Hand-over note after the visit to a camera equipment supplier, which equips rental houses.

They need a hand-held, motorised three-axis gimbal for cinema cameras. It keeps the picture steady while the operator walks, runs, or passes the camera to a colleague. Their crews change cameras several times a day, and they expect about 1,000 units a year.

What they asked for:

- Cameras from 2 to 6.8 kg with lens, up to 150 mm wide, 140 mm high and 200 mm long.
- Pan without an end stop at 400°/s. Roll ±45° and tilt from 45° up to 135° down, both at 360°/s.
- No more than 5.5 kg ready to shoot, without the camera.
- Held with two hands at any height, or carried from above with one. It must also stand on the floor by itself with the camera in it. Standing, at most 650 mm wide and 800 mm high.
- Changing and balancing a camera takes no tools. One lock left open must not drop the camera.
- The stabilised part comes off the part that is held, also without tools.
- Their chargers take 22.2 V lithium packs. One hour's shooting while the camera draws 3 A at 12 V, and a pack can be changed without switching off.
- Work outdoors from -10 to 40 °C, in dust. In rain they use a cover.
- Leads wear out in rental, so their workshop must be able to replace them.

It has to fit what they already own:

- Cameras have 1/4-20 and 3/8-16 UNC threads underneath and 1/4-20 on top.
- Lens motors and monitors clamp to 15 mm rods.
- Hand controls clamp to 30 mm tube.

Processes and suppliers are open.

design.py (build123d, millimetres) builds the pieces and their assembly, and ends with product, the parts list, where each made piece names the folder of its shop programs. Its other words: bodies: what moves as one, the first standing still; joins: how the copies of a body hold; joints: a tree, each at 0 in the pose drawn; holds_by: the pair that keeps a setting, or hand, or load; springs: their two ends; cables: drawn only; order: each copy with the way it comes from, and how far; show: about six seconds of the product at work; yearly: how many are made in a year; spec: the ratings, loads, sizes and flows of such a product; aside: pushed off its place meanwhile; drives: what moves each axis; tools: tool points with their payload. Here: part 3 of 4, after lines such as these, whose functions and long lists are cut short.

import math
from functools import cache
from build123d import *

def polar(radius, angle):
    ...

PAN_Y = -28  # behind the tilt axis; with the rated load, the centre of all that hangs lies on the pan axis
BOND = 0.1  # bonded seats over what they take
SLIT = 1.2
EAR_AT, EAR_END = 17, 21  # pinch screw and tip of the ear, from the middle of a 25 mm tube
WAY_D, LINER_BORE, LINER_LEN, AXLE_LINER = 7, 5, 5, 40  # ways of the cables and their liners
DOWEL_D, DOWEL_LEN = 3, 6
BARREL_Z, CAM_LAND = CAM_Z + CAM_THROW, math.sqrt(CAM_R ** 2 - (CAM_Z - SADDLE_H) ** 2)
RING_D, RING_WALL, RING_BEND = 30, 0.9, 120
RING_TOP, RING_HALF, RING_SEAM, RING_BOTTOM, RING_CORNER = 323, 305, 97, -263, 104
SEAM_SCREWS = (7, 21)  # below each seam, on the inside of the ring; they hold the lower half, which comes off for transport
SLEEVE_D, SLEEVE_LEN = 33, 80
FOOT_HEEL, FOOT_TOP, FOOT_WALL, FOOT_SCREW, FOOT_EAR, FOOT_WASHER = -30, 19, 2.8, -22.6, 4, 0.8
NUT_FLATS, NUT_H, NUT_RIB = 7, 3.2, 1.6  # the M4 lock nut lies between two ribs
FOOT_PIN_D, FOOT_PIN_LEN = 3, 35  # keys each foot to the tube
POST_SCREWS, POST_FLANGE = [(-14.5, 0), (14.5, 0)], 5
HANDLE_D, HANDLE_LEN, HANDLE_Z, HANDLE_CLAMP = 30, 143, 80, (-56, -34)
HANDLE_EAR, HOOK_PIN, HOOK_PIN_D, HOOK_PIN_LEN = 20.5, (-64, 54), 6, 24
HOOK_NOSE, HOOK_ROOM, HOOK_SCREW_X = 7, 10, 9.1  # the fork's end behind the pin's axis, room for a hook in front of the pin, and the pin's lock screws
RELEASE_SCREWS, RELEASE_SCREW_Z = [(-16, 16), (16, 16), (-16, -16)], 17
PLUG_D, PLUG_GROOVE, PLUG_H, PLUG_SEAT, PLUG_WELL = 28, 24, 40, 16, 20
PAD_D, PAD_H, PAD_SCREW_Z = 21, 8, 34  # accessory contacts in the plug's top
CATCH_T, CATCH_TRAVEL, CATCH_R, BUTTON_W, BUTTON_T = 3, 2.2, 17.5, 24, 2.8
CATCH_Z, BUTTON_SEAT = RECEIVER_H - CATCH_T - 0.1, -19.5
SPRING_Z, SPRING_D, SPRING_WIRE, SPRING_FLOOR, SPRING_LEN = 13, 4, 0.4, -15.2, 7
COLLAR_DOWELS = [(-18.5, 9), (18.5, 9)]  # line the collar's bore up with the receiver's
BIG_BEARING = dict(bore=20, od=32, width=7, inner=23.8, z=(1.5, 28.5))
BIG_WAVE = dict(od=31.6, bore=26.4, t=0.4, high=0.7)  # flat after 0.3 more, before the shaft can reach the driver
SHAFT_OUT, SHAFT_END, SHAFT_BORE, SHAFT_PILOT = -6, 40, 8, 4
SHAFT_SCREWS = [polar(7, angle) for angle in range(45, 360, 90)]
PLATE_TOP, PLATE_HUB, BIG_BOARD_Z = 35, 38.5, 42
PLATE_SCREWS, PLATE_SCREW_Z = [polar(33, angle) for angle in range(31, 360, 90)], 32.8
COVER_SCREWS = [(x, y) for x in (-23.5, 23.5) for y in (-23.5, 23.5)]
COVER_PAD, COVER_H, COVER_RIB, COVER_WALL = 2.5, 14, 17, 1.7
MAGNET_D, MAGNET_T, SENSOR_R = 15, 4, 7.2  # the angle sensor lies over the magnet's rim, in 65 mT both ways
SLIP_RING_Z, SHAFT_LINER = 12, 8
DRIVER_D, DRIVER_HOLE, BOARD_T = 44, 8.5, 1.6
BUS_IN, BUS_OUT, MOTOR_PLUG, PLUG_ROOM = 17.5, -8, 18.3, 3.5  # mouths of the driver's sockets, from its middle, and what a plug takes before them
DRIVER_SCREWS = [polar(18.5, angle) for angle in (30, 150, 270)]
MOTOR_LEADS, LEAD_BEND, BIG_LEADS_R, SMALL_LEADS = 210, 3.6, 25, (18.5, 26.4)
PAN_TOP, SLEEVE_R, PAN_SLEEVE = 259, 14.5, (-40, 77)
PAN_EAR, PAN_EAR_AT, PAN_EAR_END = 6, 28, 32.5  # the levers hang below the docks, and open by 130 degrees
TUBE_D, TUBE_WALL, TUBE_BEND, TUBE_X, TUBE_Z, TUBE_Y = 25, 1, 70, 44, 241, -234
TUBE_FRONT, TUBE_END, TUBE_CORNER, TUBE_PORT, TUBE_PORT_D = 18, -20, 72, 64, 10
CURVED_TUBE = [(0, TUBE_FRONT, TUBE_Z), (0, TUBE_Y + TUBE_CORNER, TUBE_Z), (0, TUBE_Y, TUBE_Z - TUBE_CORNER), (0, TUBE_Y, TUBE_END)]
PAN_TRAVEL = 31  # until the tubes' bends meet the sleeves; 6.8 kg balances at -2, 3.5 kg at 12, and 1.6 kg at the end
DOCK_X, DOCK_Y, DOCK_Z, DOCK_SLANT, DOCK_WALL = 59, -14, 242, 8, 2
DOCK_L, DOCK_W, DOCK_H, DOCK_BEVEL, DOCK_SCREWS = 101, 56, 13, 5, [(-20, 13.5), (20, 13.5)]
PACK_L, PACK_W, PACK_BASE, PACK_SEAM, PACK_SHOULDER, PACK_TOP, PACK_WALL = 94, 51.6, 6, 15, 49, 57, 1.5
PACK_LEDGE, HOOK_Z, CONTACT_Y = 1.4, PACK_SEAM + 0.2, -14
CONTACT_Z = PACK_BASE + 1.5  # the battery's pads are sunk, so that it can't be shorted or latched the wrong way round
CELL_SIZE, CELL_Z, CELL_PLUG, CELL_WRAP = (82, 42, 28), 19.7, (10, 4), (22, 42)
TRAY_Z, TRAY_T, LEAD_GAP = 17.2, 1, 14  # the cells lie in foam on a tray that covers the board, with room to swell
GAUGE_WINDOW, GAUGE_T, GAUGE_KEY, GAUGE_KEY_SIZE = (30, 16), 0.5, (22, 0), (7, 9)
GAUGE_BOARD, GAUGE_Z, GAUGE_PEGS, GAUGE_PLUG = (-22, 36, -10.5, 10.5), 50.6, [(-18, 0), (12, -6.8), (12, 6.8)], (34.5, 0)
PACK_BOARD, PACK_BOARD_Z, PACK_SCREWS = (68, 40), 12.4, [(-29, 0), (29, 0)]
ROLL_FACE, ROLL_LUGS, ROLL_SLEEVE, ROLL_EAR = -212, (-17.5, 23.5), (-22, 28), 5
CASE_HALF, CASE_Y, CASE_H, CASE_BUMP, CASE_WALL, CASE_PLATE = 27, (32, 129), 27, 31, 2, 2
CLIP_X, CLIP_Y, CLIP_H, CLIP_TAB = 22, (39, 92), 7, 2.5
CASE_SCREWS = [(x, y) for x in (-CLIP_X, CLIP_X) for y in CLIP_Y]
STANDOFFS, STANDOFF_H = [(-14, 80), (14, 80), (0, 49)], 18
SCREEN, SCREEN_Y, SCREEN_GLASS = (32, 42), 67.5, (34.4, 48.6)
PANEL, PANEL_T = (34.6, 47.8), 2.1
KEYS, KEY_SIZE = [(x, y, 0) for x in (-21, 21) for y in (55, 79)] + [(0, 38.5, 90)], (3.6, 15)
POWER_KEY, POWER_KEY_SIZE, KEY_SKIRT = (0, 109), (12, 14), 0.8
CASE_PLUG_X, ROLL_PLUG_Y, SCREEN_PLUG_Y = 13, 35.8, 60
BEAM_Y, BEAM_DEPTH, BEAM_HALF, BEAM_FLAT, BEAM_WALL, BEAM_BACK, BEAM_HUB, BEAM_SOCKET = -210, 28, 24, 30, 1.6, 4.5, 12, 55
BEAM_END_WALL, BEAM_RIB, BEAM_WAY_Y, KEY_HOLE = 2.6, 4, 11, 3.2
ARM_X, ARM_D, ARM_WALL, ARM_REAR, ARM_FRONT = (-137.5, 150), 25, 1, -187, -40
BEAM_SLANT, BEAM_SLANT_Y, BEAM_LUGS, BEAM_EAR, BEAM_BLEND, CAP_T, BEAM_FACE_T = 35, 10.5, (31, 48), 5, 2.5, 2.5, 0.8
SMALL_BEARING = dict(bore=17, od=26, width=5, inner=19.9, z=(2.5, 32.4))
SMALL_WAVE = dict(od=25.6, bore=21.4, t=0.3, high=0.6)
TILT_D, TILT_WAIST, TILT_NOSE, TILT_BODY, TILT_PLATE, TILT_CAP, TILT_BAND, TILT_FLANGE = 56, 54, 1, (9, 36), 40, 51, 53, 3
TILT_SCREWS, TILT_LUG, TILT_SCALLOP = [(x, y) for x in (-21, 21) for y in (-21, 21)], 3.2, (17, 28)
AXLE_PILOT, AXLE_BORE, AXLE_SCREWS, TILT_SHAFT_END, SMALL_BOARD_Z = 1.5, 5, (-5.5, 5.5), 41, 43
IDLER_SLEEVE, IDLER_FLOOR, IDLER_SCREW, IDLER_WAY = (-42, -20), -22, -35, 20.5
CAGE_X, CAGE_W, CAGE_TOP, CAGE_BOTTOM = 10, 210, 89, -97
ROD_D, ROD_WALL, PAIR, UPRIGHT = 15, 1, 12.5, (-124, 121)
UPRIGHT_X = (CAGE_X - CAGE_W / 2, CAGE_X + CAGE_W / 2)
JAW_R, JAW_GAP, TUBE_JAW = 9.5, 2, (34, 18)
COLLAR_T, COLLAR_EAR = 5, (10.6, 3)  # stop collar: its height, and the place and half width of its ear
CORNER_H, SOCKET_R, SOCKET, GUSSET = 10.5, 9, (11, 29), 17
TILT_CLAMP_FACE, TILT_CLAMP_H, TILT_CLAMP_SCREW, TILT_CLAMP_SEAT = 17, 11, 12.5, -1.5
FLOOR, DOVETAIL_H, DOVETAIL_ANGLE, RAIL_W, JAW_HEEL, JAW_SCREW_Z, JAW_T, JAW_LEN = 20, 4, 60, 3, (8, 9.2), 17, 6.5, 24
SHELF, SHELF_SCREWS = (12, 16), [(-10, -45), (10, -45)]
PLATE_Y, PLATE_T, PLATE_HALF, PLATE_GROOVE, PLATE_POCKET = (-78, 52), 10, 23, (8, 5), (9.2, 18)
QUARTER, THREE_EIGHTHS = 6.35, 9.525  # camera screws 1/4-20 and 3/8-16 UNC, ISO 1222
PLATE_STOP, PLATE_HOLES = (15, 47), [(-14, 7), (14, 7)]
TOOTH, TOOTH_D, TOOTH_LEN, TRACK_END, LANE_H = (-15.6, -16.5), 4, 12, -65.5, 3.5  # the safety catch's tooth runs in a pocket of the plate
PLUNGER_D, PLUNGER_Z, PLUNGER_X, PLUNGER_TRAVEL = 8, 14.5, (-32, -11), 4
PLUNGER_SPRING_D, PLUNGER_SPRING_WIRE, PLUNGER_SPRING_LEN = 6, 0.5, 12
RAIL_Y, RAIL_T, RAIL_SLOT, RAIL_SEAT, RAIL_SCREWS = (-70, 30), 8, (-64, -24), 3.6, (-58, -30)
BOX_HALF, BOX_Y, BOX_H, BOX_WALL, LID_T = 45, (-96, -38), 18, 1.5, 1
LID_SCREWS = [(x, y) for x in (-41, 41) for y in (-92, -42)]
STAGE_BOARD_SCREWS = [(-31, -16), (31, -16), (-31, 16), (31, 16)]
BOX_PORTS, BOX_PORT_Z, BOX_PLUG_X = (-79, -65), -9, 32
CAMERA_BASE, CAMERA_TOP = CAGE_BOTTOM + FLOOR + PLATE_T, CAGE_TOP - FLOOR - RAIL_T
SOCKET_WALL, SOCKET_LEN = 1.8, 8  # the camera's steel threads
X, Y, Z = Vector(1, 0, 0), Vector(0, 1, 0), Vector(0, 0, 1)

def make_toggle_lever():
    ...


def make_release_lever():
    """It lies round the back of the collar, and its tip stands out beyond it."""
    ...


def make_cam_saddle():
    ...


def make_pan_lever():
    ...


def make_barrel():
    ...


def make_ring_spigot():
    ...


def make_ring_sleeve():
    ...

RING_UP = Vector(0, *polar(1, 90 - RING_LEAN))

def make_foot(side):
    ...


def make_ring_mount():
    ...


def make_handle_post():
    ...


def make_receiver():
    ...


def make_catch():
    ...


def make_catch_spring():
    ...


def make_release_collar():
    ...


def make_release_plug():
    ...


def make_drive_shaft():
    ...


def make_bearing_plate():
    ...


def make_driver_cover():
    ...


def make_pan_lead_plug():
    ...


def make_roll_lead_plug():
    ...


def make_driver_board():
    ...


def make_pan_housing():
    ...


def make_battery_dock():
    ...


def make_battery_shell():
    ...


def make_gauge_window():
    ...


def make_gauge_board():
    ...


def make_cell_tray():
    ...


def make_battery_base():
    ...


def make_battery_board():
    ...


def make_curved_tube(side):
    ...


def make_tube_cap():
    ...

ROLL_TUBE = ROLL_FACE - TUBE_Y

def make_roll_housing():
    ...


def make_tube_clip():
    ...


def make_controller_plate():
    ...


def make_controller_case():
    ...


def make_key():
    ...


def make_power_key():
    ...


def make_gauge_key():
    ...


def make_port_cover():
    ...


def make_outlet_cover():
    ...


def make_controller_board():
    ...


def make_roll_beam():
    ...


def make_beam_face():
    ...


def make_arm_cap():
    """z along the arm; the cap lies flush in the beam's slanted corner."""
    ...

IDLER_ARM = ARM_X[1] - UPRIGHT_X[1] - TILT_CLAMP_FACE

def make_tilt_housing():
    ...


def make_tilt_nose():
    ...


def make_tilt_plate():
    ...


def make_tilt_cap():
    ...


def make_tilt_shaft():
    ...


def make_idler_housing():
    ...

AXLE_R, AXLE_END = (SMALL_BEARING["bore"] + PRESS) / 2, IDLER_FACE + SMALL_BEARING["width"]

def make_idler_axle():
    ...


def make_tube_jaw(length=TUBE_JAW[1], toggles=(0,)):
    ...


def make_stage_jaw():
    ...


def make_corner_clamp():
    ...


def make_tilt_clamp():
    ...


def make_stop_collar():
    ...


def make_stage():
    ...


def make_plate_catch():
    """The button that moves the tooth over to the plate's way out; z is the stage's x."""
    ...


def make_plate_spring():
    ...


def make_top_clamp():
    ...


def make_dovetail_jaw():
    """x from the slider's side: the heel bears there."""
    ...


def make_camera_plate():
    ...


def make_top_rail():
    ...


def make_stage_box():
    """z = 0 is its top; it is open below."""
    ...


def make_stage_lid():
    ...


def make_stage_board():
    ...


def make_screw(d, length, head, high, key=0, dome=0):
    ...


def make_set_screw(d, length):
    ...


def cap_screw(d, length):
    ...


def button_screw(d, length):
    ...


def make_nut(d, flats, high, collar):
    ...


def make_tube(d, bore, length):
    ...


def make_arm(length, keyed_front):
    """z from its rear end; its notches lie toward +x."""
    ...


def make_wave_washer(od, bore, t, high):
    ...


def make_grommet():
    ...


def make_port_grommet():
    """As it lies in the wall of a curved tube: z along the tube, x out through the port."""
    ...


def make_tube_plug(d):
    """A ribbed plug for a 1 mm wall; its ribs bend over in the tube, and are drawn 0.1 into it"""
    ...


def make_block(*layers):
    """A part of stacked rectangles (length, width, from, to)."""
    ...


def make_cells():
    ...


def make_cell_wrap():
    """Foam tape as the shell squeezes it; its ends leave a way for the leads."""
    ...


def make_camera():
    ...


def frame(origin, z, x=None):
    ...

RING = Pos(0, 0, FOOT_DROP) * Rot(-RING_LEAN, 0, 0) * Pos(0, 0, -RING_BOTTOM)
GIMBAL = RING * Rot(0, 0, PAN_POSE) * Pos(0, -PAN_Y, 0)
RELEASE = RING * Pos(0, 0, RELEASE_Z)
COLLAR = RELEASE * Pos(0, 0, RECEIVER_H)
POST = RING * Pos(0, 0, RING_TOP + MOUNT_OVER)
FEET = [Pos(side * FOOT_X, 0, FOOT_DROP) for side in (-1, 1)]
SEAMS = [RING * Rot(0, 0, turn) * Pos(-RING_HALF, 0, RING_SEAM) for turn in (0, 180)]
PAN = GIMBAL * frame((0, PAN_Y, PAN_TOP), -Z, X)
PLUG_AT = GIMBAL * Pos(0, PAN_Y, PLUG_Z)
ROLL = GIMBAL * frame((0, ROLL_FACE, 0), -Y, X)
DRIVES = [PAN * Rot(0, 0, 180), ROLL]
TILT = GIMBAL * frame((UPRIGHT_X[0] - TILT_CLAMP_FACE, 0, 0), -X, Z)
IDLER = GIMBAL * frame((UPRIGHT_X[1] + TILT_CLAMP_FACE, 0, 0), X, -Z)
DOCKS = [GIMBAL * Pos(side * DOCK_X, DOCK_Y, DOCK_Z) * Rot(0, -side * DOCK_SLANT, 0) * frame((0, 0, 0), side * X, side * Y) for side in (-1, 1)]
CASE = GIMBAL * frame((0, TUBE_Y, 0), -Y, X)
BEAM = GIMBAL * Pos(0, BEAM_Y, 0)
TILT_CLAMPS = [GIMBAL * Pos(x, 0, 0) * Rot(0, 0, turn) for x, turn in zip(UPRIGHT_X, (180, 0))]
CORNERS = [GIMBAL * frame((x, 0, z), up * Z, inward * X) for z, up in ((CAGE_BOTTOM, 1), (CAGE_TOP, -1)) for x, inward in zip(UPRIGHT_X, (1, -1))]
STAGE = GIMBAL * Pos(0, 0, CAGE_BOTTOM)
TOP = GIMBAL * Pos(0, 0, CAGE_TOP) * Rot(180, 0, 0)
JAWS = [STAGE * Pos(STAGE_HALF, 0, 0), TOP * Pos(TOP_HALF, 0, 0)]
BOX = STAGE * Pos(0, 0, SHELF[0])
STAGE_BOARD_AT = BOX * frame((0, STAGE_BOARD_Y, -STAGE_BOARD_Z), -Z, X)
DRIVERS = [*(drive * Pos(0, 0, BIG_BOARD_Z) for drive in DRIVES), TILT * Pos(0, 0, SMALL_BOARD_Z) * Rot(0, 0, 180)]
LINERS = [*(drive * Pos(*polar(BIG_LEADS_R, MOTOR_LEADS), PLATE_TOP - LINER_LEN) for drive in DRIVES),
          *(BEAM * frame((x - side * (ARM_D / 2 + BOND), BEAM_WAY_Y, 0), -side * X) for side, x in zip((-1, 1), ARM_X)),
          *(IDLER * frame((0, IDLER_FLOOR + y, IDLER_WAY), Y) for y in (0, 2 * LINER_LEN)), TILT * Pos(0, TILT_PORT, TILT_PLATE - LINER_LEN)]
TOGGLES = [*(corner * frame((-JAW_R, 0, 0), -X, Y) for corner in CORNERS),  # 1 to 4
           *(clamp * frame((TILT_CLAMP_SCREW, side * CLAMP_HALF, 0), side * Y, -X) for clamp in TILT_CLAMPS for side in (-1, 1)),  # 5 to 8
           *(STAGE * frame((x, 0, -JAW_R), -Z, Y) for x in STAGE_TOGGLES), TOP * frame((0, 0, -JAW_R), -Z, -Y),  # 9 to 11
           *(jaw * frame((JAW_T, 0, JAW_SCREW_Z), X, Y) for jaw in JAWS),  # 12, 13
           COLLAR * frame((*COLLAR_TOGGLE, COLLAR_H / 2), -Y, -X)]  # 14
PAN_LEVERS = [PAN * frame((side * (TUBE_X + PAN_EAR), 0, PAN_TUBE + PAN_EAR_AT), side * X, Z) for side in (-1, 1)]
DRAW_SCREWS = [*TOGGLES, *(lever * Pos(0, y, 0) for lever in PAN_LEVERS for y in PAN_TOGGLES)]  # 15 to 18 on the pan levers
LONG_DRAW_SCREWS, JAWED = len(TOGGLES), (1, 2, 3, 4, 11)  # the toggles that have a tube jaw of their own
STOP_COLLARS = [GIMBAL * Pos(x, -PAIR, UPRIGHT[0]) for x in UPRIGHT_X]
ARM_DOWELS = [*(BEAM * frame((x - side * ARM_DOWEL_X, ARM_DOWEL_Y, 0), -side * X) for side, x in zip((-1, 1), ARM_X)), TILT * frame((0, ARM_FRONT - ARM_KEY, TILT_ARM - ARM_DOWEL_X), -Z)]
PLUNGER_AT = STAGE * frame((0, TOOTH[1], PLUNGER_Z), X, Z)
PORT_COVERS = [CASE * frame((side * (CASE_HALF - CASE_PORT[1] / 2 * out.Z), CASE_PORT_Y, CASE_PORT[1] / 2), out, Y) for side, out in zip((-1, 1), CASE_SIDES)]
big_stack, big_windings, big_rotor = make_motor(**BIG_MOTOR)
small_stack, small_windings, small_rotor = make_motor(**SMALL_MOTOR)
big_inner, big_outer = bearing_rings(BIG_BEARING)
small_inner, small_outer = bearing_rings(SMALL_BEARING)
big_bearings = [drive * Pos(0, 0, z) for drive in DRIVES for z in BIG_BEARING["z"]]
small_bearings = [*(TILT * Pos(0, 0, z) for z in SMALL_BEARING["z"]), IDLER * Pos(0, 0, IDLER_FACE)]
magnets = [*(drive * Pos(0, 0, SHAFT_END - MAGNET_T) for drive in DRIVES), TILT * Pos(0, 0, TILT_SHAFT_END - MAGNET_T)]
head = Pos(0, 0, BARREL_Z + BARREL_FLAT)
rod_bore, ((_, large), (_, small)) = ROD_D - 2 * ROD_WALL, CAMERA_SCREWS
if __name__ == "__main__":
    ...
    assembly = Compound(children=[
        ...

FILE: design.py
        *[seam * make_ring_spigot() for seam in SEAMS],  # Ring spigot
        *[seam * frame((RING_D / 2, 0, -z), X) * button_screw(3, 5) for seam in SEAMS for z in SEAM_SCREWS],  # Seam screw
        RING * frame((-SLEEVE_LEN / 2, 0, RING_BOTTOM), X) * make_ring_sleeve(),  # Ring sleeve-1
        FEET[0] * make_foot(-1),  # Left foot-1
        FEET[1] * make_foot(1),  # Right foot-1
        *[foot * Pos(0, FOOT_SCREW, FOOT_EAR) * make_tube(9, 4.3, FOOT_WASHER) for foot in FEET],  # Foot washer
        *[foot * Pos(0, FOOT_SCREW, FOOT_EAR + FOOT_WASHER) * cap_screw(4, 16) for foot in FEET],  # Foot screw
        *[foot * frame((0, FOOT_SCREW, -FOOT_EAR), -Z, Y) * make_nut(4, NUT_FLATS, NUT_H, 1.8) for foot in FEET],  # Foot nut
        *[foot * frame(-RING_UP * FOOT_PIN_LEN / 2, RING_UP) * make_tube(FOOT_PIN_D, 1.8, FOOT_PIN_LEN) for foot in FEET],  # Foot pin
        RING * Pos(0, 0, RING_TOP) * make_ring_mount(),  # Ring mount-1
        POST * make_handle_post(),  # Handle post-1
        *[POST * Pos(x, y, POST_FLANGE) * cap_screw(4, 10) for x, y in POST_SCREWS],  # Post screw
        POST * frame((0, HANDLE_CLAMP[0], HANDLE_Z), Y) * make_tube(HANDLE_D, HANDLE_D - 2, HANDLE_LEN),  # Handle-1
        *[POST * frame((0, y, HANDLE_Z), way) * make_tube_plug(HANDLE_D) for y, way in ((HANDLE_CLAMP[0], -Y), (HANDLE_CLAMP[0] + HANDLE_LEN, Y))],  # Handle plug
        POST * frame((PAN_EAR, sum(HANDLE_CLAMP) / 2, HANDLE_Z + HANDLE_EAR), X) * cap_screw(3, 12),  # Handle screw-1
        POST * frame((-HOOK_PIN_LEN / 2, *HOOK_PIN), X) * make_tube(HOOK_PIN_D, 0, HOOK_PIN_LEN),  # Hook pin-1
        *[POST * frame((x, HOOK_PIN[0] - HOOK_PIN_D / 2 - 5, HOOK_PIN[1]), -Y) * cap_screw(2.5, 5) for x in (-HOOK_SCREW_X, HOOK_SCREW_X)],  # Hook screw
        RELEASE * make_receiver(),  # Receiver-1
        RELEASE * make_catch(),  # Catch-1
        RELEASE * frame((0, SPRING_FLOOR, SPRING_Z), -Y) * make_catch_spring(),  # Catch spring-1
        COLLAR * make_release_collar(),  # Release collar-1
        *[COLLAR * Pos(x, y, -DOWEL_LEN / 2) * make_tube(DOWEL_D, 0, DOWEL_LEN) for x, y in COLLAR_DOWELS],  # Dowel
        *[place * make_tube(DOWEL_D, 0, DOWEL_LEN) for place in ARM_DOWELS],  # Dowel
        *[RELEASE * frame((x, y, RELEASE_SCREW_Z), -Z) * cap_screw(3, 30) for x, y in RELEASE_SCREWS],  # Release screw
        PLUG_AT * make_release_plug(),  # Release plug-1
        *[PLUG_AT * Pos(x, y, PLUG_SEAT) * cap_screw(3, 20) for x, y in SHAFT_SCREWS],  # Plug screw
        PLUG_AT * Pos(0, 0, PLUG_H - PAD_H) * make_tube(PAD_D - BOND, 0, PAD_H),  # Accessory contacts-1
        PLUG_AT * frame((0, (PAD_D - BOND) / 2 + 3, PAD_SCREW_Z), Y) * make_set_screw(3, 3),  # Contact screw-1
        PAN * Pos(0, 0, SLIP_RING_Z) * make_tube(SHAFT_BORE - BOND, 0, 20),  # Slip ring case-1
        PAN * Pos(0, 0, BIG_BOARD_Z) * make_screw(4, BIG_BOARD_Z - SLIP_RING_Z - 20, DRIVER_HOLE - BOND, BOARD_T),  # Slip ring rotor-1
        PAN * make_pan_housing(),  # Pan housing-1
        ROLL * make_roll_housing(),  # Roll housing-1
        *[drive * make_drive_shaft() for drive in DRIVES],  # Drive shaft
        *[drive * big_stack for drive in DRIVES],  # Stator
        *[drive * big_windings for drive in DRIVES],  # Windings
        *[drive * big_rotor for drive in DRIVES],  # Rotor
        *[place * big_inner for place in big_bearings],  # Bearing inner ring
        *[place * big_outer for place in big_bearings],  # Bearing outer ring
        *[place * Pos(0, 0, BIG_BEARING["width"]) * make_wave_washer(**BIG_WAVE) for place in big_bearings[1::2]],  # Wave washer
        *[drive * make_bearing_plate() for drive in DRIVES],  # Bearing plate
        *[drive * Pos(x, y, PLATE_SCREW_Z) * cap_screw(2, 5) for drive in DRIVES for x, y in PLATE_SCREWS],  # Plate screw
        *[place * make_tube(WAY_D - BOND, LINER_BORE, LINER_LEN) for place in LINERS],  # Cable liner
        *[place * make_tube(MAGNET_D, SHAFT_BORE, MAGNET_T) for place in magnets],  # Encoder magnet
        *[place * make_driver_board() for place in DRIVERS],  # Driver board
        *[place * Pos(x, y, BOARD_T) * cap_screw(2, 5) for place in DRIVERS for x, y in DRIVER_SCREWS],  # Driver screw
        *[drive * Pos(0, 0, PLATE_TOP) * make_driver_cover() for drive in DRIVES],  # Driver cover
        DRIVES[0] * Pos(0, 0, PLATE_TOP) * make_pan_lead_plug(),  # Pan lead plug-1
        DRIVES[1] * Pos(0, 0, PLATE_TOP) * make_roll_lead_plug(),  # Roll lead plug-1
        *[drive * Pos(x, y, PLATE_TOP + COVER_PAD) * cap_screw(3, 12) for drive in DRIVES for x, y in COVER_SCREWS],  # Cover screw
        *[lever * make_pan_lever() for lever in PAN_LEVERS],  # Pan lever
        *[toggle * make_toggle_lever() for toggle in TOGGLES[:-1]],  # Toggle lever
        TOGGLES[-1] * make_release_lever(),  # Release lever-1
        *[place * make_cam_saddle() for place in DRAW_SCREWS],  # Cam saddle
        *[TOGGLES[n - 1] * make_tube_jaw() for n in JAWED],  # Tube jaw
        STAGE * frame((0, 0, -JAW_R), -Z, Y) * make_stage_jaw(),  # Stage jaw-1
        *[place * frame((0, 0, BARREL_Z), -Y, X) * make_barrel() for place in DRAW_SCREWS],  # Barrel
        *[place * head * cap_screw(3, 25) for place in DRAW_SCREWS[:LONG_DRAW_SCREWS]],  # Draw screw
        *[place * head * cap_screw(3, 20) for place in DRAW_SCREWS[LONG_DRAW_SCREWS:]],  # Short draw screw
        *[dock * make_battery_dock() for dock in DOCKS],  # Battery dock
        *[dock * Pos(x, y, DOCK_WALL) * button_screw(3, 6) for dock in DOCKS for x, y in DOCK_SCREWS],  # Dock screw
        *[dock * Pos(0, CONTACT_Y, 0) * make_block((18, 6, 0, DOCK_WALL), (22, 9, DOCK_WALL, PACK_BASE), (17, 5, PACK_BASE, CONTACT_Z)) for dock in DOCKS],  # Dock contacts
        *[dock * make_battery_base() for dock in DOCKS],  # Battery base
        *[dock * make_battery_shell() for dock in DOCKS],  # Battery shell

        *[dock * Pos(0, 0, PACK_BOARD_Z) * make_battery_board() for dock in DOCKS],  # Battery board
        *[dock * Pos(x, y, PACK_BOARD_Z + BOARD_T) * make_screw(2.2, 6.5, 4.2, 1.8) for dock in DOCKS for x, y in PACK_SCREWS],  # Battery screw
        *[dock * Pos(0, CONTACT_Y, 0) * make_block((18, 6, CONTACT_Z, PACK_BOARD_Z)) for dock in DOCKS],  # Battery contacts
        *[dock * Pos(0, 0, CELL_Z) * make_cells() for dock in DOCKS],  # Cells
        *[dock * Pos(0, 0, TRAY_Z) * make_cell_tray() for dock in DOCKS],  # Cell tray
        *[dock * make_block((76, 40, TRAY_Z + TRAY_T, CELL_Z)) for dock in DOCKS],  # Cell pad
        *[dock * make_cell_wrap() for dock in DOCKS],  # Cell wrap
        *[dock * Pos(sum(GAUGE_BOARD[:2]) / 2, 0, 0) * make_block((56, 20, CELL_Z + CELL_SIZE[2], GAUGE_Z)) for dock in DOCKS],  # Swelling pad
        *[dock * Pos(0, 0, GAUGE_Z) * make_gauge_board() for dock in DOCKS],  # Gauge board
        *[dock * Pos(0, 0, PACK_TOP - GAUGE_T) * make_gauge_window() for dock in DOCKS],  # Gauge window
        *[dock * Pos(*GAUGE_KEY, 0) * make_gauge_key() for dock in DOCKS],  # Gauge key
        GIMBAL * Pos(-TUBE_X, 0, 0) * make_curved_tube(-1),  # Left curved tube-1
        GIMBAL * Pos(TUBE_X, 0, 0) * make_curved_tube(1),  # Right curved tube-1
        *[GIMBAL * frame((x, TUBE_FRONT, TUBE_Z), Y) * make_tube_cap() for x in (-TUBE_X, TUBE_X)],  # Tube cap
        *[GIMBAL * frame((x, TUBE_Y, ROLL_SLEEVE[0]), -Z) * make_tube_plug(TUBE_D) for x in (-TUBE_X, TUBE_X)],  # Tube plug
        *[GIMBAL * frame((side * TUBE_X, TUBE_Y, TUBE_PORT), Z, -side * X) * make_port_grommet() for side in (-1, 1)],  # Port grommet
        *[ROLL * Pos(side * (TUBE_X + EAR_AT), y, ROLL_TUBE + ROLL_EAR) * cap_screw(3, 10) for side in (-1, 1) for y in ROLL_LUGS],  # Pinch screw
        *[BEAM * Pos(x + side * EAR_AT, y, BEAM_EAR) * cap_screw(3, 10) for side, x in zip((-1, 1), ARM_X) for y in BEAM_LUGS],  # Pinch screw
        IDLER * frame((BEAM_EAR, IDLER_SCREW, IDLER_ARM + EAR_AT), X) * cap_screw(3, 10),  # Pinch screw-9
        *[GIMBAL * Pos(side * TUBE_X, TUBE_Y, z) * Rot(0, 90 - 90 * side, 0) * make_tube_clip() for side in (-1, 1) for z in CLIP_Y],  # Tube clip
        CASE * make_controller_plate(),  # Controller plate-1
        *[CASE * Pos(x, y, -CASE_PLATE) * make_tube(4.2, 3, STANDOFF_H + CASE_PLATE) for x, y in STANDOFFS],  # Standoff
        CASE * Pos(0, 0, STANDOFF_H) * make_controller_board(),  # Controller board-1
        *[CASE * Pos(x, y, STANDOFF_H + BOARD_T) * button_screw(3, 6) for x, y in STANDOFFS],  # Controller screw
        CASE * make_controller_case(),  # Controller case-1
        *[CASE * frame((x, y, -CASE_PLATE - 2 * CLIP_TAB - SLIT), -Z) * make_screw(2.9, 16, 5.5, 2.4) for x, y in CASE_SCREWS],  # Case screw
        CASE * Pos(0, SCREEN_Y, CASE_H - CASE_WALL) * make_block((*PANEL, -PANEL_T, 0)),  # Display-1
        CASE * Pos(0, SCREEN_Y, CASE_H) * make_block((*SCREEN_GLASS, -1, 0)),  # Cover glass-1
        *[place * make_port_cover() for place in PORT_COVERS],  # Port cover
        *[CASE * Pos(x, y, 0) * Rot(0, 0, turn) * make_key() for x, y, turn in KEYS],  # Key
        CASE * Pos(*POWER_KEY, 0) * make_power_key(),  # Power key-1
        BEAM * make_roll_beam(),  # Roll beam-1
        *[BEAM * frame((x, BEAM_HUB, z), Y) * cap_screw(3, 16) for x, z in SHAFT_SCREWS],  # Beam screw
        BEAM * frame((0, SHAFT_PILOT, 0), Y) * make_tube(SHAFT_BORE - BOND, SHAFT_BORE - 1, BEAM_HUB - SHAFT_PILOT),  # Hub liner-1
        ROLL * Pos(0, 0, BIG_BOARD_Z + BOARD_T + 0.5 - SHAFT_LINER) * make_tube(SHAFT_BORE - BOND, SHAFT_BORE - 1, SHAFT_LINER),  # Hub liner-2
        BEAM * frame((0, BEAM_DEPTH, 0), Y, X) * make_beam_face(),  # Beam face-1
        *[BEAM * frame((x, 0, 0), Y, side * X) * make_arm_cap() for side, x in zip((-1, 1), ARM_X)],  # Arm cap
        GIMBAL * frame((ARM_X[0], ARM_REAR, 0), Y, X) * make_arm(ARM_FRONT - ARM_REAR, True),  # Motor arm-1
        GIMBAL * frame((ARM_X[1], ARM_REAR, 0), Y, -X) * make_arm(IDLER_FLOOR - ARM_REAR, False),  # Idler arm-1
        TILT * make_tilt_housing(),  # Tilt housing-1
        TILT * make_tilt_nose(),  # Tilt nose-1
        TILT * make_tilt_plate(),  # Tilt plate-1
        TILT * make_tilt_cap(),  # Tilt cap-1
        *[TILT * frame((x, y, TILT_BODY[0] - TILT_FLANGE), -Z) * cap_screw(2.5, 8) for x, y in TILT_SCREWS],  # Nose screw
        *[TILT * Pos(x, y, TILT_PLATE + TILT_FLANGE) * cap_screw(2.5, 12) for x, y in TILT_SCREWS],  # Cap screw
        TILT * make_tilt_shaft(),  # Tilt shaft-1
        TILT * small_stack,  # Tilt stator-1
        TILT * small_windings,  # Tilt windings-1
        TILT * small_rotor,  # Tilt rotor-1
        *[place * small_inner for place in small_bearings],  # Tilt bearing inner ring
        *[place * small_outer for place in small_bearings],  # Tilt bearing outer ring
        small_bearings[1] * Pos(0, 0, SMALL_BEARING["width"]) * make_wave_washer(**SMALL_WAVE),  # Tilt wave washer-1
        IDLER * make_idler_housing(),  # Idler housing-1
        IDLER * make_idler_axle(),  # Idler axle-1
        IDLER * Pos(0, 0, AXLE_END - AXLE_LINER) * make_tube(AXLE_BORE - BOND, AXLE_BORE - 1, AXLE_LINER),  # Axle liner-1
        *[clamp * make_tilt_clamp() for clamp in TILT_CLAMPS],  # Tilt clamp
        *[clamp * frame((TILT_CLAMP_SEAT, 0, z), -X) * cap_screw(3, 25) for clamp in TILT_CLAMPS for z in AXLE_SCREWS],  # Axle screw
        *[GIMBAL * Pos(x, y, UPRIGHT[0]) * make_tube(ROD_D, rod_bore, UPRIGHT[1] - UPRIGHT[0]) for x in UPRIGHT_X for y in (-PAIR, PAIR)],  # Upright
        *[place * make_stop_collar() for place in STOP_COLLARS],  # Stop collar
        *[place * frame((-COLLAR_EAR[1], -COLLAR_EAR[0], COLLAR_T / 2), -X) * cap_screw(2, 6) for place in STOP_COLLARS],  # Collar screw
        *[corner * make_corner_clamp() for corner in CORNERS],  # Corner clamp
        *[GIMBAL * frame((UPRIGHT_X[0] + SOCKET[0], y, z), X) * make_tube(ROD_D, rod_bore, CAGE_W - 2 * SOCKET[0]) for z in (CAGE_BOTTOM, CAGE_TOP) for y in (-PAIR, PAIR)],  # Cross tube
        STAGE * make_stage(),  # Stage-1
        PLUNGER_AT * make_plate_catch(),  # Plate catch-1
        STAGE * Pos(*TOOTH, FLOOR + LANE_H - 0.5 - TOOTH_LEN) * make_tube(TOOTH_D, 0, TOOTH_LEN),  # Catch tooth-1
        PLUNGER_AT * Pos(0, 0, PLUNGER_X[1]) * make_plate_spring(),  # Plate spring-1
        TOP * make_top_clamp(),  # Top clamp-1
        *[jaw * make_dovetail_jaw() for jaw in JAWS],  # Dovetail jaw
        BOX * make_stage_box(),  # Stage box-1
        *[STAGE * Pos(x, y, SHELF[1]) * button_screw(3, 10) for x, y in SHELF_SCREWS],  # Shelf screw
        *[BOX * frame((BOX_HALF, y, BOX_PORT_Z), X) * make_grommet() for y in BOX_PORTS],  # Grommet
        STAGE_BOARD_AT * make_stage_board(),  # Stage board-1
        *[STAGE_BOARD_AT * Pos(x, y, BOARD_T) * cap_screw(2, 5) for x, y in STAGE_BOARD_SCREWS],  # Stage board screw
        BOX * Pos(0, 0, -BOX_H - LID_T) * make_stage_lid(),  # Stage lid-1
        *[BOX * frame((x, y, -BOX_H - LID_T), -Z) * button_screw(2.5, 6) for x, y in LID_SCREWS],  # Lid screw
        BOX * frame((0, BOX_Y[0], BOX_PORT_Z), -Y, X) * make_outlet_cover(),  # Outlet cover-1
        STAGE * Pos(0, 0, FLOOR) * make_camera_plate(),  # Camera plate-1
        STAGE * frame((*PLATE_STOP, FLOOR), -Z) * button_screw(3, 6),  # Plate stop-1
        STAGE * frame((0, small, FLOOR + PLATE_GROOVE[1]), -Z) * make_screw(QUARTER, 10, 9.5, 3.4, 4),  # Camera screw-1
        STAGE * frame((0, large, FLOOR + PLATE_GROOVE[1]), -Z) * make_screw(THREE_EIGHTHS, 10, 15, 4, 4),  # Large camera screw-1
        TOP * Pos(0, 0, FLOOR) * Rot(0, 0, 180) * make_top_rail(),  # Top rail-1
        *[GIMBAL * Pos(0, y, CAGE_TOP - FLOOR - RAIL_SEAT) * make_screw(QUARTER, 10, 9.5, 3.4, 4) for y in RAIL_SCREWS],  # Rail screw
        GIMBAL * make_camera(),  # Camera-1
        GIMBAL * Pos(0, small, CAMERA_BASE) * make_tube(QUARTER + 2 * SOCKET_WALL, QUARTER, SOCKET_LEN),  # Tripod socket-1
        GIMBAL * Pos(0, large, CAMERA_BASE) * make_tube(THREE_EIGHTHS + 2 * SOCKET_WALL, THREE_EIGHTHS, SOCKET_LEN),  # Large tripod socket-1
        *[GIMBAL * Pos(0, y, CAMERA_TOP - SOCKET_LEN) * make_tube(QUARTER + 2 * SOCKET_WALL, QUARTER, SOCKET_LEN) for y in RAIL_SCREWS],  # Top socket
    ])


# ---- The product
def spot(place, *point):
    return [round(v, 3) for v in (place * Pos(*point)).position]


def way(place, direction):
    return [round(v, 6) for v in (place * Pos(direction)).position - place.position]


def each(name, *numbers):
    return [f"{name}-{n}" for n in numbers]


def span(name, first, last):
    return each(name, *range(first, last + 1))


def made(name, material="aluminium 6061-T6", finish="black anodised"):
    return {name: {"folder": name.lower().replace(" ", "_"), "material": material, "finish": finish}}


def bought(what, material, finish, grams, **more):
    return {"bought": what, "material": material, "finish": finish, "grams": grams, **more}


def carbon(d, length, ends=""):
    return bought(f"roll-wrapped carbon tube {d} x {d - 2} x {length:g}{ends}", "carbon fibre", "#232426 plastic", round(math.pi * (d - 1) * length * 0.00155, 1))


def screw(size):
    return {"bought": size, "finish": "stainless steel"}


def thread(male, d, pitch, start, end):
    return {"male": male, "d": d, "pitch": pitch, "from": list(start), "to": list(end)}


def camera_screw(name, d, pitch, grams):
    return bought(f"camera screw {name} UNC x 10, low head", "stainless steel", "stainless steel", grams, threads=[thread(True, d, pitch, (0, 0, 0), (0, 0, -10))])


def camera_socket(d, pitch, grams):
    return bought(CAMERA_NAME, "stainless steel", "stainless steel", grams, threads=[thread(False, d, pitch, (0, 0, 0), (0, 0, SOCKET_LEN))])


def foam(size, grams):
    return bought(f"self-adhesive PU foam tape {size}", "foam", "#303234 rubber", grams)


def put(copies, place, direction, travel):
    return {"put": [copies] if isinstance(copies, str) else copies, "from": way(place, direction), "travel": travel}


def first(*copies):
    return {"put": list(copies)}


def group(name, *steps):
    return {"group": name, "steps": list(steps)}


def toggle(n):
    """What lies under the cam, then lever, barrel and draw screw."""
    jaw = [f"Tube jaw-{JAWED.index(n) + 1}"] if n in JAWED else []
    return [*jaw, f"Cam saddle-{n}", f"Toggle lever-{n}" if n < len(TOGGLES) else "Release lever-1", f"Barrel-{n}", draw_screw(n)]


def draw_screw(n):
    return f"Draw screw-{n}" if n <= LONG_DRAW_SCREWS else f"Short draw screw-{n - LONG_DRAW_SCREWS}"


def toggles(*numbers):
    return [copy for n in numbers for copy in toggle(n)]


def fit_toggles(*numbers):
    steps = []
    for n in numbers:
        *under, lever, barrel, draw = toggle(n)
        place = TOGGLES[n - 1]
        steps += [group(f"toggle {n}", first(lever), put(barrel, place, Y, 20)), *(put(copy, place, Z, 15) for copy in (*under, f"@toggle {n}")), put(draw, place, Z, 30)]
    return steps


def fit_pan_lever(n):
    place, ends = PAN_LEVERS[n - 1], (13 + 2 * n, 14 + 2 * n)
    return [group(f"pan lever {n}", first(f"Pan lever-{n}"), put(f"Barrel-{ends[0]}", place, -Y, 20), put(f"Barrel-{ends[1]}", place, Y, 20)),
            put(each("Cam saddle", *ends), place, Z, 10), put(f"@pan lever {n}", place, Z, 30), put([draw_screw(k) for k in ends], place, Z, 25)]


def pinch_foot(n):
    place = FEET[n - 1]
    return [put(f"Foot pin-{n}", RING, Z, 40), put(f"Foot washer-{n}", place, Z, 20), put(f"Foot screw-{n}", place, Z, 30), put(f"Foot nut-{n}", place, -Z, 25)]


def bearing(n, name="Bearing"):
    return [f"{name} inner ring-{n}", f"{name} outer ring-{n}"]


def stator_side(n):
    """What stands still with the housing of the pan (1) or roll (2) drive."""
    return [*(f"{name}-{n}" for name in ("Stator", "Windings", "Wave washer", "Bearing plate", "Cable liner", "Driver board", "Driver cover")), *each("Bearing outer ring", 2 * n - 1, 2 * n),
            *span("Driver screw", 3 * n - 2, 3 * n), *span("Plate screw", 4 * n - 3, 4 * n), *span("Cover screw", 4 * n - 3, 4 * n)]


def rotor_side(n):
    return [f"Drive shaft-{n}", f"Rotor-{n}", f"Encoder magnet-{n}", *each("Bearing inner ring", 2 * n - 1, 2 * n)]


def build_drive(n, *inside):
    place = DRIVES[n - 1]
    return [put(bearing(2 * n - 1), place, Z, 40), put([f"Stator-{n}", f"Windings-{n}"], place, Z, 40),
            group(f"rotor {n}", first(f"Drive shaft-{n}"), put(f"Rotor-{n}", place, -Z, 40), put(bearing(2 * n), place, Z, 20), put(f"Encoder magnet-{n}", place, Z, 10), *inside),
            put(f"@rotor {n}", place, Z, 50), put(f"Wave washer-{n}", place, Z, 15), put(f"Bearing plate-{n}", place, Z, 20), put(span("Plate screw", 4 * n - 3, 4 * n), place, Z, 10),
            put(f"Cable liner-{n}", place, Z, 12), put(f"Driver board-{n}", place, Z, 10), put(span("Driver screw", 3 * n - 2, 3 * n), place, Z, 10)]


def close_drive(n):
    return [put(f"{('Pan', 'Roll')[n - 1]} lead plug-1", DRIVES[n - 1], Z, 20), put(f"Driver cover-{n}", DRIVES[n - 1], Z, 20), put(span("Cover screw", 4 * n - 3, 4 * n), DRIVES[n - 1], Z, 20)]


def drive_joins(n, housing):
    return [[f"Stator-{n}", housing, "glue"], [f"Rotor-{n}", f"Drive shaft-{n}", "glue"], [f"Encoder magnet-{n}", f"Drive shaft-{n}", "glue"], [f"Bearing outer ring-{2 * n - 1}", housing, "press"],
            [f"Cable liner-{n}", f"Bearing plate-{n}", "glue"], *([ring, f"Drive shaft-{n}", "press"] for ring in each("Bearing inner ring", 2 * n - 1, 2 * n))]


def build_battery(n):
    place = DOCKS[n - 1]
    return [group(f"battery board {n}", first(f"Battery board-{n}"), put(f"Battery contacts-{n}", place, -Z, 10)),
            group(f"cells {n}", first(f"Cells-{n}"), put(f"Cell pad-{n}", place, -Z, 5), put(f"Cell wrap-{n}", place, Z, 30), put(f"Swelling pad-{n}", place, Z, 5)),
            group(f"shell {n}", first(f"Battery shell-{n}"), put(f"Gauge window-{n}", place, Z, 5), put(f"Gauge key-{n}", place, -Z, 45), put(f"Gauge board-{n}", place, -Z, 45)),
            group(f"battery {n}", first(f"Battery base-{n}"), put(f"@battery board {n}", place, Z, 15), put(each("Battery screw", 2 * n - 1, 2 * n), place, Z, 10),
                  put(f"Cell tray-{n}", place, Z, 10), put(f"@cells {n}", place, Z, 10), put(f"@shell {n}", place, Z, 40)), put(f"@battery {n}", place, Z, 30)]


def run(body, place, *points):
    """Points of a cable on one body, each (x, y, z) with the way that the cable runs there."""
    return [[body, spot(place, *point), way(place, Vector(direction).normalized())] for point, direction in points]


def cable(d, *runs):
    return {"d": d, "finish": "black rubber", "through": [point for points in runs for point in points]}


def from_dock(side, y):
    return run("pan head", DOCKS[side > 0], ((side * 11, y, 4), side * X), ((side * (DOCK_L / 2 + 1), y, 4), side * X))


def to_controller(side):
    """Down a curved tube, from its cap to the socket under the controller's board."""
    x, leg, diagonal = side * TUBE_X, TUBE_BEND * math.tan(math.radians(22.5)), Vector(0, -1, -1).normalized()
    upper, lower = (Vector(corner) + x * X for corner in CURVED_TUBE[1:3])
    return [*run("yoke", GIMBAL, ((x, TUBE_FRONT + 2, TUBE_Z), -Y), ((x, TUBE_FRONT - 8, TUBE_Z), -Y), (upper + leg * Y, -Y), (upper + leg * diagonal, diagonal),
                 (lower - leg * diagonal, diagonal), (lower - leg * Z, -Z)),
            *run("yoke", CASE, ((x + side * 4, TUBE_PORT + 13, 1), -Y), ((x - side * 9, TUBE_PORT, 1), -side * X), ((side * (CASE_PLUG_X + 12), TUBE_PORT, 2.5), -side * X),
                 ((side * CASE_PLUG_X, TUBE_PORT, 14.5), Z))]


def to_arm(side):
    """From the roll driver through the hollow shaft and the beam into an arm."""
    x, lane = ARM_X[side > 0], side * 1.6
    return [*run("yoke", DRIVERS[1], ((lane, BUS_OUT, 4), Y), ((lane, BUS_OUT + 9.5, -5.5), -Z)),
            *run("roll frame", BEAM, ((lane, BEAM_HUB, -1), Y), ((lane + side * 10, BEAM_HUB + 10, -1), side * X), ((x - side * 50, BEAM_WAY_Y, 0), side * X),
                 ((x - side * 13, BEAM_WAY_Y, 0), side * X), ((x - side * 3, 21, 0), Y))]


def motor_leads(body, board, looped=False):
    """The three phases, from the windings through the bearing plate into the back of their plug under the driver; the tilt motor's turn through half a circle."""
    out, side = Vector(*polar(1, MOTOR_LEADS)), Vector(*polar(1, MOTOR_LEADS + 90))
    plug = out * (MOTOR_PLUG + PLUG_ROOM) - Z
    start = (plug - 2 * LEAD_BEND * Z, out) if looped else (out * BIG_LEADS_R - 12.5 * Z, Z)
    return [cable(1.2, run(body, board, (start[0] + 1.4 * k * side, start[1]), (plug + LEAD_BEND * (out - Z) + 1.4 * k * side, Z), (plug + (2 * k - 1) * side, -out),
                           (plug - PLUG_ROOM * out + (2 * k - 1) * side, -out))) for k in (-1, 0, 1)]


PLASTIC = ("PC-ABS", "#1c1d20 plastic")
BIG_MOTOR_NAME, SMALL_MOTOR_NAME = "frameless gimbal motor 60 x 14, 20 poles, 22 V, 0.7 N m", "frameless gimbal motor 50 x 14, 20 poles, 22 V, 0.42 N m"
CAMERA_NAME = "box cinema camera with lens"
CAMERA_COPIES = ["Camera-1", "Tripod socket-1", "Large tripod socket-1", *each("Top socket", 1, 2)]
SLIP_RING = "capsule slip ring 7.9 x 20, 4 circuits, 1 A"
BATTERY_PIECES = ("Battery dock", "Dock contacts", "Battery base", "Battery shell", "Battery board", "Battery contacts", "Cells",
                  "Cell tray", "Cell pad", "Cell wrap", "Swelling pad", "Gauge board", "Gauge window", "Gauge key")

product = {
    "name": "Three-axis cinema camera gimbal with hand ring",
    "yearly": 1000,
    "pieces": {
        **{name: piece for names, *stuff in (
            (("Upper ring tube", "Lower ring tube", "Left curved tube", "Right curved tube",
              "Ring spigot", "Ring sleeve", "Ring mount", "Handle post", "Receiver", "Release collar", "Pan housing", "Roll housing", "Bearing plate",
              "Pan lever", "Toggle lever", "Release lever", "Tube jaw", "Stage jaw", "Tube clip", "Roll beam", "Tilt housing", "Tilt nose", "Tilt plate", "Tilt cap", "Idler housing", "Tilt clamp", "Stop collar",
              "Corner clamp", "Stage", "Top clamp", "Dovetail jaw", "Stage box", "Camera plate", "Top rail"),),
            (("Catch", "Plate catch", "Release plug", "Drive shaft", "Tilt shaft", "Idler axle"), "aluminium 7075-T6"),
            (("Controller plate", "Beam face", "Stage lid"), "aluminium 5052-H32"),
            (("Barrel",), "alloy steel 42CrMo4", "nickel"),
            (("Catch spring", "Plate spring"), "stainless steel 304", "stainless steel"),
            (("Driver cover", "Battery dock", "Battery base", "Battery shell", "Tube cap", "Controller case", "Arm cap"), *PLASTIC),
            (("Left foot", "Right foot"), "PA6-GF30", "#26272a plastic"),
            (("Cam saddle",), "acetal (POM)", "black plastic"),
            (("Cell tray",), "PC", "black plastic"),
            (("Gauge window",), "PC", "clear"),
            (("Key", "Power key"), "rubber EPDM", "#4a4c50 rubber"),
            (("Gauge key", "Port cover", "Outlet cover", "Pan lead plug", "Roll lead plug"), "rubber EPDM", "#232426 rubber"),
            (("Driver board", "Battery board", "Gauge board", "Controller board", "Stage board"), "FR4", "green"),
        ) for one in names for name, piece in made(one, *stuff).items()},
        "Handle": carbon(HANDLE_D, HANDLE_LEN),
        "Motor arm": carbon(ARM_D, ARM_FRONT - ARM_REAR, ", both ends notched"),
        "Idler arm": carbon(ARM_D, IDLER_FLOOR - ARM_REAR, ", one end notched"),
        "Upright": carbon(ROD_D, UPRIGHT[1] - UPRIGHT[0]),
        "Cross tube": carbon(ROD_D, CAGE_W - 2 * SOCKET[0]),
        "Handle plug": bought("tube end plug or cap, plug for tube dia. 30 x 1-2.5", "polyethylene", "black plastic", 3.9),
        "Tube plug": bought("tube end plug or cap, plug for tube dia. 25 x 1-2.5", "polyethylene", "black plastic", 2.9),
        "Stator": bought(BIG_MOTOR_NAME, "laminated silicon steel", "steel", 95),
        "Windings": bought(BIG_MOTOR_NAME, "copper, potted", "copper", 78),
        "Rotor": bought(BIG_MOTOR_NAME, "steel ring with neodymium magnets", "nickel", 69),
        "Tilt stator": bought(SMALL_MOTOR_NAME, "laminated silicon steel", "steel", 69.3),
        "Tilt windings": bought(SMALL_MOTOR_NAME, "copper, potted", "copper", 43),
        "Tilt rotor": bought(SMALL_MOTOR_NAME, "steel ring with neodymium magnets", "nickel", 48.8),
        "Bearing inner ring": {"bought": "BEARING 6804"},
        "Bearing outer ring": {"bought": "BEARING 6804"},
        "Tilt bearing inner ring": {"bought": "BEARING 6803"},
        "Tilt bearing outer ring": {"bought": "BEARING 6803"},
        "Wave washer": bought("wave spring washer 31.6 x 26.4 x 0.4, 1.6 high, 50 N at 0.7", "spring steel", "bright steel", 0.744, flexible=True),
        "Tilt wave washer": bought("wave spring washer 25.6 x 21.4 x 0.3, 1.5 high, 30 N at 0.6", "spring steel", "bright steel", 0.365, flexible=True),
        "Encoder magnet": bought("ring magnet 15 x 8 x 4, magnetised across, neodymium", "neodymium magnet", "nickel", 3.8),
        "Slip ring case": bought(SLIP_RING, "plastic with gold contacts", "black plastic", 3),
        "Slip ring rotor": bought(SLIP_RING, "plastic with gold contacts", "brass", 0.5),
        "Accessory contacts": bought("round four-pole contact pad connector 21 x 8, 1 A", "plastic with gold contacts", "black plastic", 3),
        "Dock contacts": bought("battery spring connector, 4 poles, 20 A", "plastic with gold contacts", "black plastic", 2),
        "Battery contacts": bought("battery pad connector, 4 poles, 20 A", "plastic with gold contacts", "black plastic", 1.5),
        "Cells": bought("lithium polymer cell stack 6S, 22.2 V, 1.8 Ah, with balance leads and thermistor", "lithium polymer pouch", "silver", 235),
        "Cell pad": foam("40 x 2, cut to 76", 0.6),
        "Cell wrap": foam("20 x 4, cut to 240", 1.9),
        "Swelling pad": foam("20 x 4, cut to 56", 0.4),
        "Display": bought("2.0 inch TFT display panel 240 x 320, 34.6 x 47.8 x 2.1, SPI, 3.3 V 0.2 W", "glass", "#3a3d44 plastic", 7),
        "Cover glass": bought("toughened cover glass 34.4 x 48.6 x 1", "glass", "clear", 4.2),
        "Camera": bought(CAMERA_NAME, "magnesium and glass", "#2a2b2e paint", 3500, prop=True),  # the user's camera with its lens and modules
        "Tripod socket": camera_socket(QUARTER, 1.27, 2.9),
        "Large tripod socket": camera_socket(THREE_EIGHTHS, 1.5875, 4),
        "Top socket": camera_socket(QUARTER, 1.27, 2.9),
        "Camera screw": camera_screw("1/4-20", QUARTER, 1.27, 4),
        "Rail screw": camera_screw("1/4-20", QUARTER, 1.27, 4),
        "Large camera screw": camera_screw("3/8-16", THREE_EIGHTHS, 1.5875, 10),
        "Grommet": bought("rubber grommet for a 6 mm hole, 6 x 4, 1.5 mm panel", "rubber", "black rubber", 0.23, flexible=True),
        "Port grommet": bought("rubber grommet for a 10 mm hole, 10 x 7, 1 mm panel", "rubber", "black rubber", 0.4, flexible=True),
        "Cable liner": bought("PVC insulating sleeving 5 x 1, cut to 5", "PVC", "black plastic", 0.12),
        "Hub liner": bought("PVC insulating sleeving 7 x 0.5, cut to 8", "PVC", "black plastic", 0.11),
        "Axle liner": bought(f"PVC insulating sleeving 4 x 0.5, cut to {AXLE_LINER}", "PVC", "black plastic", 0.33),
        "Standoff": {"bought": f"STANDOFF M3x{STANDOFF_H + CASE_PLATE}"},
        "Hook pin": {"bought": f"ISO2338 {HOOK_PIN_D}x{HOOK_PIN_LEN}", "finish": "stainless steel"},
        "Dowel": {"bought": f"ISO2338 {DOWEL_D}x{DOWEL_LEN}", "finish": "stainless steel"},
        "Catch tooth": bought(f"hardened dowel pin {TOOTH_D} m6 x {TOOTH_LEN}, steel, ISO 8734", "hardened steel, 60 HRC", "ground steel", 1.18),
        "Foot pin": bought(f"slotted spring pin ISO 8752 {FOOT_PIN_D} x {FOOT_PIN_LEN}, heavy duty, stainless", "stainless spring steel", "stainless steel", 1.2),
        # Screws are A4-80; those in metal threads have a locking patch, which also keeps the draw screws' setting.
        **{name: screw(size) for size, names in {
            "ISO4762 M2x5": ("Plate screw", "Driver screw", "Stage board screw"), "ISO4762 M2x6": ("Collar screw",), "ISO4762 M2.5x5": ("Hook screw",),
            "ISO4762 M2.5x8": ("Nose screw",), "ISO4762 M2.5x12": ("Cap screw",), "ISO4762 M3x10": ("Pinch screw",),
            "ISO4762 M3x12": ("Cover screw", "Handle screw"), "ISO4762 M3x16": ("Beam screw",), "ISO4762 M3x20": ("Plug screw", "Short draw screw"), "ISO4762 M3x25": ("Draw screw", "Axle screw"),
            "ISO4762 M3x30": ("Release screw",), "ISO4762 M4x10": ("Post screw",), "ISO4762 M4x16": ("Foot screw",), "ISO10511 M4": ("Foot nut",),
            "ISO7089 M4": ("Foot washer",), "ISO4026 M3x3": ("Contact screw",), "ISO7380 M2.5x6": ("Lid screw",),
            "ISO7380 M3x5": ("Seam screw",), "ISO7380 M3x6": ("Dock screw", "Controller screw", "Plate stop"), "ISO7380 M3x10": ("Shelf screw",), "TAPPING 2.2x6.5": ("Battery screw",), "TAPPING 2.9x16": ("Case screw",),
        }.items() for name in names},
    },
    "bodies": {
        "ring": ["Ring mount-1", *rotor_side(1)],
        "catch": ["Catch-1"],
        "pan head": ["Pan housing-1", *stator_side(1), "Pan lead plug-1", "Slip ring rotor-1", *each("Pan lever", 1, 2), *span("Barrel", 15, 18), *span("Cam saddle", 15, 18), *span("Short draw screw", 1, 4),
                     *(f"{name}-{n}" for name in BATTERY_PIECES for n in (1, 2)), *span("Dock screw", 1, 4), *span("Battery screw", 1, 4)],
        "yoke": ["Roll housing-1", *stator_side(2), "Roll lead plug-1", "Left curved tube-1", "Right curved tube-1", *each("Tube cap", 1, 2), *each("Tube plug", 1, 2), *each("Port grommet", 1, 2),
                 *span("Pinch screw", 1, 4), *span("Tube clip", 1, 4), "Controller plate-1", *span("Standoff", 1, 3), "Controller board-1", *span("Controller screw", 1, 3), "Controller case-1",
                 *span("Case screw", 1, 4), "Display-1", "Cover glass-1", *span("Key", 1, 5), "Power key-1", *each("Port cover", 1, 2)],
        "roll frame": ["Roll beam-1", *rotor_side(2), *span("Beam screw", 1, 4), "Beam face-1", *each("Arm cap", 1, 2), "Motor arm-1", "Idler arm-1", *span("Pinch screw", 5, 9),
                       "Tilt housing-1", "Tilt nose-1", "Tilt plate-1", "Tilt cap-1", *span("Nose screw", 1, 4), *span("Cap screw", 1, 4), "Tilt stator-1", "Tilt windings-1",
                       *span("Tilt bearing outer ring", 1, 3), "Tilt wave washer-1", "Driver board-3", *span("Driver screw", 7, 9), *span("Cable liner", 3, 7), *each("Hub liner", 1, 2), *span("Dowel", 3, 5), "Idler housing-1"],
        "pivots": ["Tilt shaft-1", "Tilt rotor-1", "Encoder magnet-3", *span("Tilt bearing inner ring", 1, 3), "Idler axle-1", "Axle liner-1", *each("Tilt clamp", 1, 2), *span("Axle screw", 1, 4),
                   *toggles(5, 6, 7, 8)],
        "cage": [*span("Upright", 1, 4), *each("Stop collar", 1, 2), *each("Collar screw", 1, 2), *span("Corner clamp", 1, 4), *span("Cross tube", 1, 4), *toggles(1, 2, 3, 4)],
        "carriage": ["Stage-1", "Stage jaw-1", "Top clamp-1", *each("Dovetail jaw", 1, 2), *toggles(9, 10, 11, 12, 13), "Stage box-1", *each("Grommet", 1, 2), *each("Shelf screw", 1, 2), "Stage board-1",
                     *span("Stage board screw", 1, 4), "Stage lid-1", *span("Lid screw", 1, 4), "Outlet cover-1", "Plate spring-1"],
        "plate catch": ["Plate catch-1", "Catch tooth-1"],
        "camera": ["Camera plate-1", "Plate stop-1", "Camera screw-1", "Large camera screw-1", "Top rail-1", *each("Rail screw", 1, 2), *CAMERA_COPIES],
    },
    "joins": [
        *([f"Upper ring tube-{n}", other, "glue"] for n in (1, 2) for other in ("Ring mount-1", f"Ring spigot-{n}")),
        *([f"Lower ring tube-{n}", other, how] for n, side in ((1, "Left"), (2, "Right")) for other, how in ((f"Foot pin-{n}", "press"), ("Ring sleeve-1", "glue"), (f"{side} foot-1", "clamp"))),
        ["Handle-1", "Handle post-1", "clamp"], *([plug, "Handle-1", "press"] for plug in each("Handle plug", 1, 2)),
        *([f"Dowel-{n}", seat, "press"] for n, seat in enumerate(("Receiver-1", "Receiver-1", "Roll beam-1", "Roll beam-1", "Tilt housing-1"), 1)),
        ["Release plug-1", "Release collar-1", "clamp"], ["Slip ring case-1", "Drive shaft-1", "glue"],
        ["Slip ring rotor-1", "Driver board-1", "glue"],  # a soft bead, which is peeled off to change the board
        *drive_joins(1, "Pan housing-1"), *drive_joins(2, "Roll housing-1"),
        ["Pan lead plug-1", "Driver cover-1", "press"], ["Roll lead plug-1", "Driver cover-2", "press"],
        *([f"{one}-{n}", f"{other}-{n}", how] for n in (1, 2) for one, other, how in (
            ("Dock contacts", "Battery dock", "glue"), ("Battery base", "Battery dock", "snap"), ("Battery shell", "Battery base", "weld"), ("Battery contacts", "Battery board", "solder"),
            ("Cell tray", "Battery base", "glue"), ("Cell pad", "Cell tray", "glue"), *((pad, "Cells", "glue") for pad in ("Cell pad", "Cell wrap", "Swelling pad")),
            ("Gauge board", "Battery shell", "glue"), ("Gauge window", "Battery shell", "glue"), ("Gauge key", "Battery shell", "glue"))),
        *([f"{side} curved tube-1", other, how] for n, side in ((1, "Left"), (2, "Right")) for other, how in (
            (f"Tube cap-{n}", "glue"), (f"Tube plug-{n}", "press"), (f"Port grommet-{n}", "snap"), ("Roll housing-1", "clamp"),
            (f"Tube clip-{2 * n - 1}", "clamp"), (f"Tube clip-{2 * n}", "clamp"))),
        *([standoff, "Controller plate-1", "press"] for standoff in span("Standoff", 1, 3)),
        ["Display-1", "Controller case-1", "glue"], ["Cover glass-1", "Controller case-1", "glue"], *([cover, "Controller case-1", "press"] for cover in each("Port cover", 1, 2)),
        ["Outlet cover-1", "Stage box-1", "press"], ["Catch tooth-1", "Plate catch-1", "press"], ["Cable liner-7", "Tilt housing-1", "glue"], ["Hub liner-2", "Encoder magnet-2", "glue"],
        *([liner, "Idler housing-1", "glue"] for liner in each("Cable liner", 5, 6)), ["Axle liner-1", "Idler axle-1", "glue"],
        *([copy, "Controller case-1", "glue"] for copy in (*span("Key", 1, 5), "Power key-1")),
        *([copy, "Roll beam-1", "glue"] for copy in ("Beam face-1", *each("Arm cap", 1, 2), *each("Cable liner", 3, 4), "Hub liner-1")),
        ["Motor arm-1", "Roll beam-1", "clamp"], ["Idler arm-1", "Roll beam-1", "clamp"], ["Motor arm-1", "Tilt housing-1", "glue"], ["Idler arm-1", "Idler housing-1", "clamp"],

        ["Tilt stator-1", "Tilt housing-1", "glue"], ["Tilt rotor-1", "Tilt shaft-1", "glue"], ["Encoder magnet-3", "Tilt shaft-1", "glue"],
        ["Tilt bearing outer ring-1", "Tilt nose-1", "press"],
        *([f"Tilt bearing inner ring-{n}", shaft, "press"] for n, shaft in ((1, "Tilt shaft-1"), (2, "Tilt shaft-1"), (3, "Idler axle-1"))),
        *([grommet, "Stage box-1", "snap"] for grommet in each("Grommet", 1, 2)), ["Stop collar-1", "Upright-1", "clamp"], ["Stop collar-2", "Upright-3", "clamp"],
        *([f"Corner clamp-{n}", upright, "clamp"] for n in range(1, 5) for upright in (each("Upright", 1, 2) if n % 2 else each("Upright", 3, 4))),
        *([f"Corner clamp-{n}", tube, "glue"] for n in range(1, 5) for tube in (each("Cross tube", 1, 2) if n < 3 else each("Cross tube", 3, 4))),
    ],
    # Levers, keys and battery latches stand closed or at rest, and are no joints; the top bar's height on the uprights is set for this camera
    # The ranges of roll and tilt are the controller's; their stop lugs meet the slots' ends about 10 degrees further on.
    "joints": [
        {"name": "release", "type": "slide", "on": "ring", "moves": "catch", "at": spot(RELEASE, 0, 0, CATCH_Z), "axis": way(RING, Y), "range": [0, CATCH_TRAVEL]},
        {"name": "pan", "type": "hinge", "on": "ring", "moves": "pan head", "at": spot(PAN, 0, 0, 0), "axis": way(RING, Z)},
        {"name": "pan balance", "type": "slide", "on": "pan head", "moves": "yoke", "at": spot(GIMBAL, TUBE_X, PAN_Y, TUBE_Z), "axis": way(GIMBAL, Y),
         "range": [PAN_Y - PAN_SLEEVE[0] - TUBE_FRONT, PAN_TRAVEL], "holds_by": ["Pan housing-1", "Left curved tube-1"]},
        {"name": "roll", "type": "hinge", "on": "yoke", "moves": "roll frame", "at": spot(ROLL, 0, 0, 0), "axis": way(GIMBAL, Y), "range": [-45, 45]},
        {"name": "tilt", "type": "hinge", "on": "roll frame", "moves": "pivots", "at": spot(TILT, 0, 0, 0), "axis": way(GIMBAL, X), "range": [-135, 45]},
        {"name": "height balance", "type": "slide", "on": "pivots", "moves": "cage", "at": spot(TILT_CLAMPS[0], 0, PAIR, 0), "axis": way(RING, Z),
         "range": [-58, 66], "holds_by": ["Tilt clamp-1", "Upright-1"]},
        {"name": "side balance", "type": "slide", "on": "cage", "moves": "carriage", "at": spot(STAGE, 0, PAIR, 0), "axis": way(GIMBAL, X), "range": [-37.5, 44.5], "holds_by": ["Stage-1", "Cross tube-1"]},
        {"name": "fore and aft balance", "type": "slide", "on": "carriage", "moves": "camera", "at": spot(STAGE, 0, 0, FLOOR), "axis": way(GIMBAL, Y),
         "range": [-22, TOOTH[1] - TOOTH_D / 2 - TRACK_END], "holds_by": ["Dovetail jaw-1", "Camera plate-1"]},
        {"name": "plate release", "type": "slide", "on": "carriage", "moves": "plate catch", "at": spot(PLUNGER_AT, 0, 0, TOOTH[0]), "axis": way(GIMBAL, X), "range": [0, PLUNGER_TRAVEL]},
    ],
    "springs": [{"copy": "Catch spring-1", "from": ["ring", spot(RELEASE, 0, SPRING_FLOOR, SPRING_Z)], "to": ["catch", spot(RELEASE, 0, SPRING_FLOOR - SPRING_LEN, SPRING_Z)]},
                {"copy": "Plate spring-1", "from": ["carriage", spot(PLUNGER_AT, 0, 0, PLUNGER_X[1] + PLUNGER_SPRING_LEN)], "to": ["plate catch", spot(PLUNGER_AT, 0, 0, PLUNGER_X[1])]}],
    "drives": [
        {"joint": "pan", "by": ["Stator-1", "Rotor-1"], "rated": 0.7, "peak": 2, "speed": 400, "brake": False},
        {"joint": "roll", "by": ["Stator-2", "Rotor-2"], "rated": 0.7, "peak": 2, "speed": 360, "brake": False},
        {"joint": "tilt", "by": ["Tilt stator-1", "Tilt rotor-1"], "rated": 0.42, "peak": 1.2, "speed": 360, "brake": False},
    ],
    "tools": [{"on": "Camera plate-1", "at": spot(GIMBAL, 0, 0, 0), "payload_kg": 6.8}],
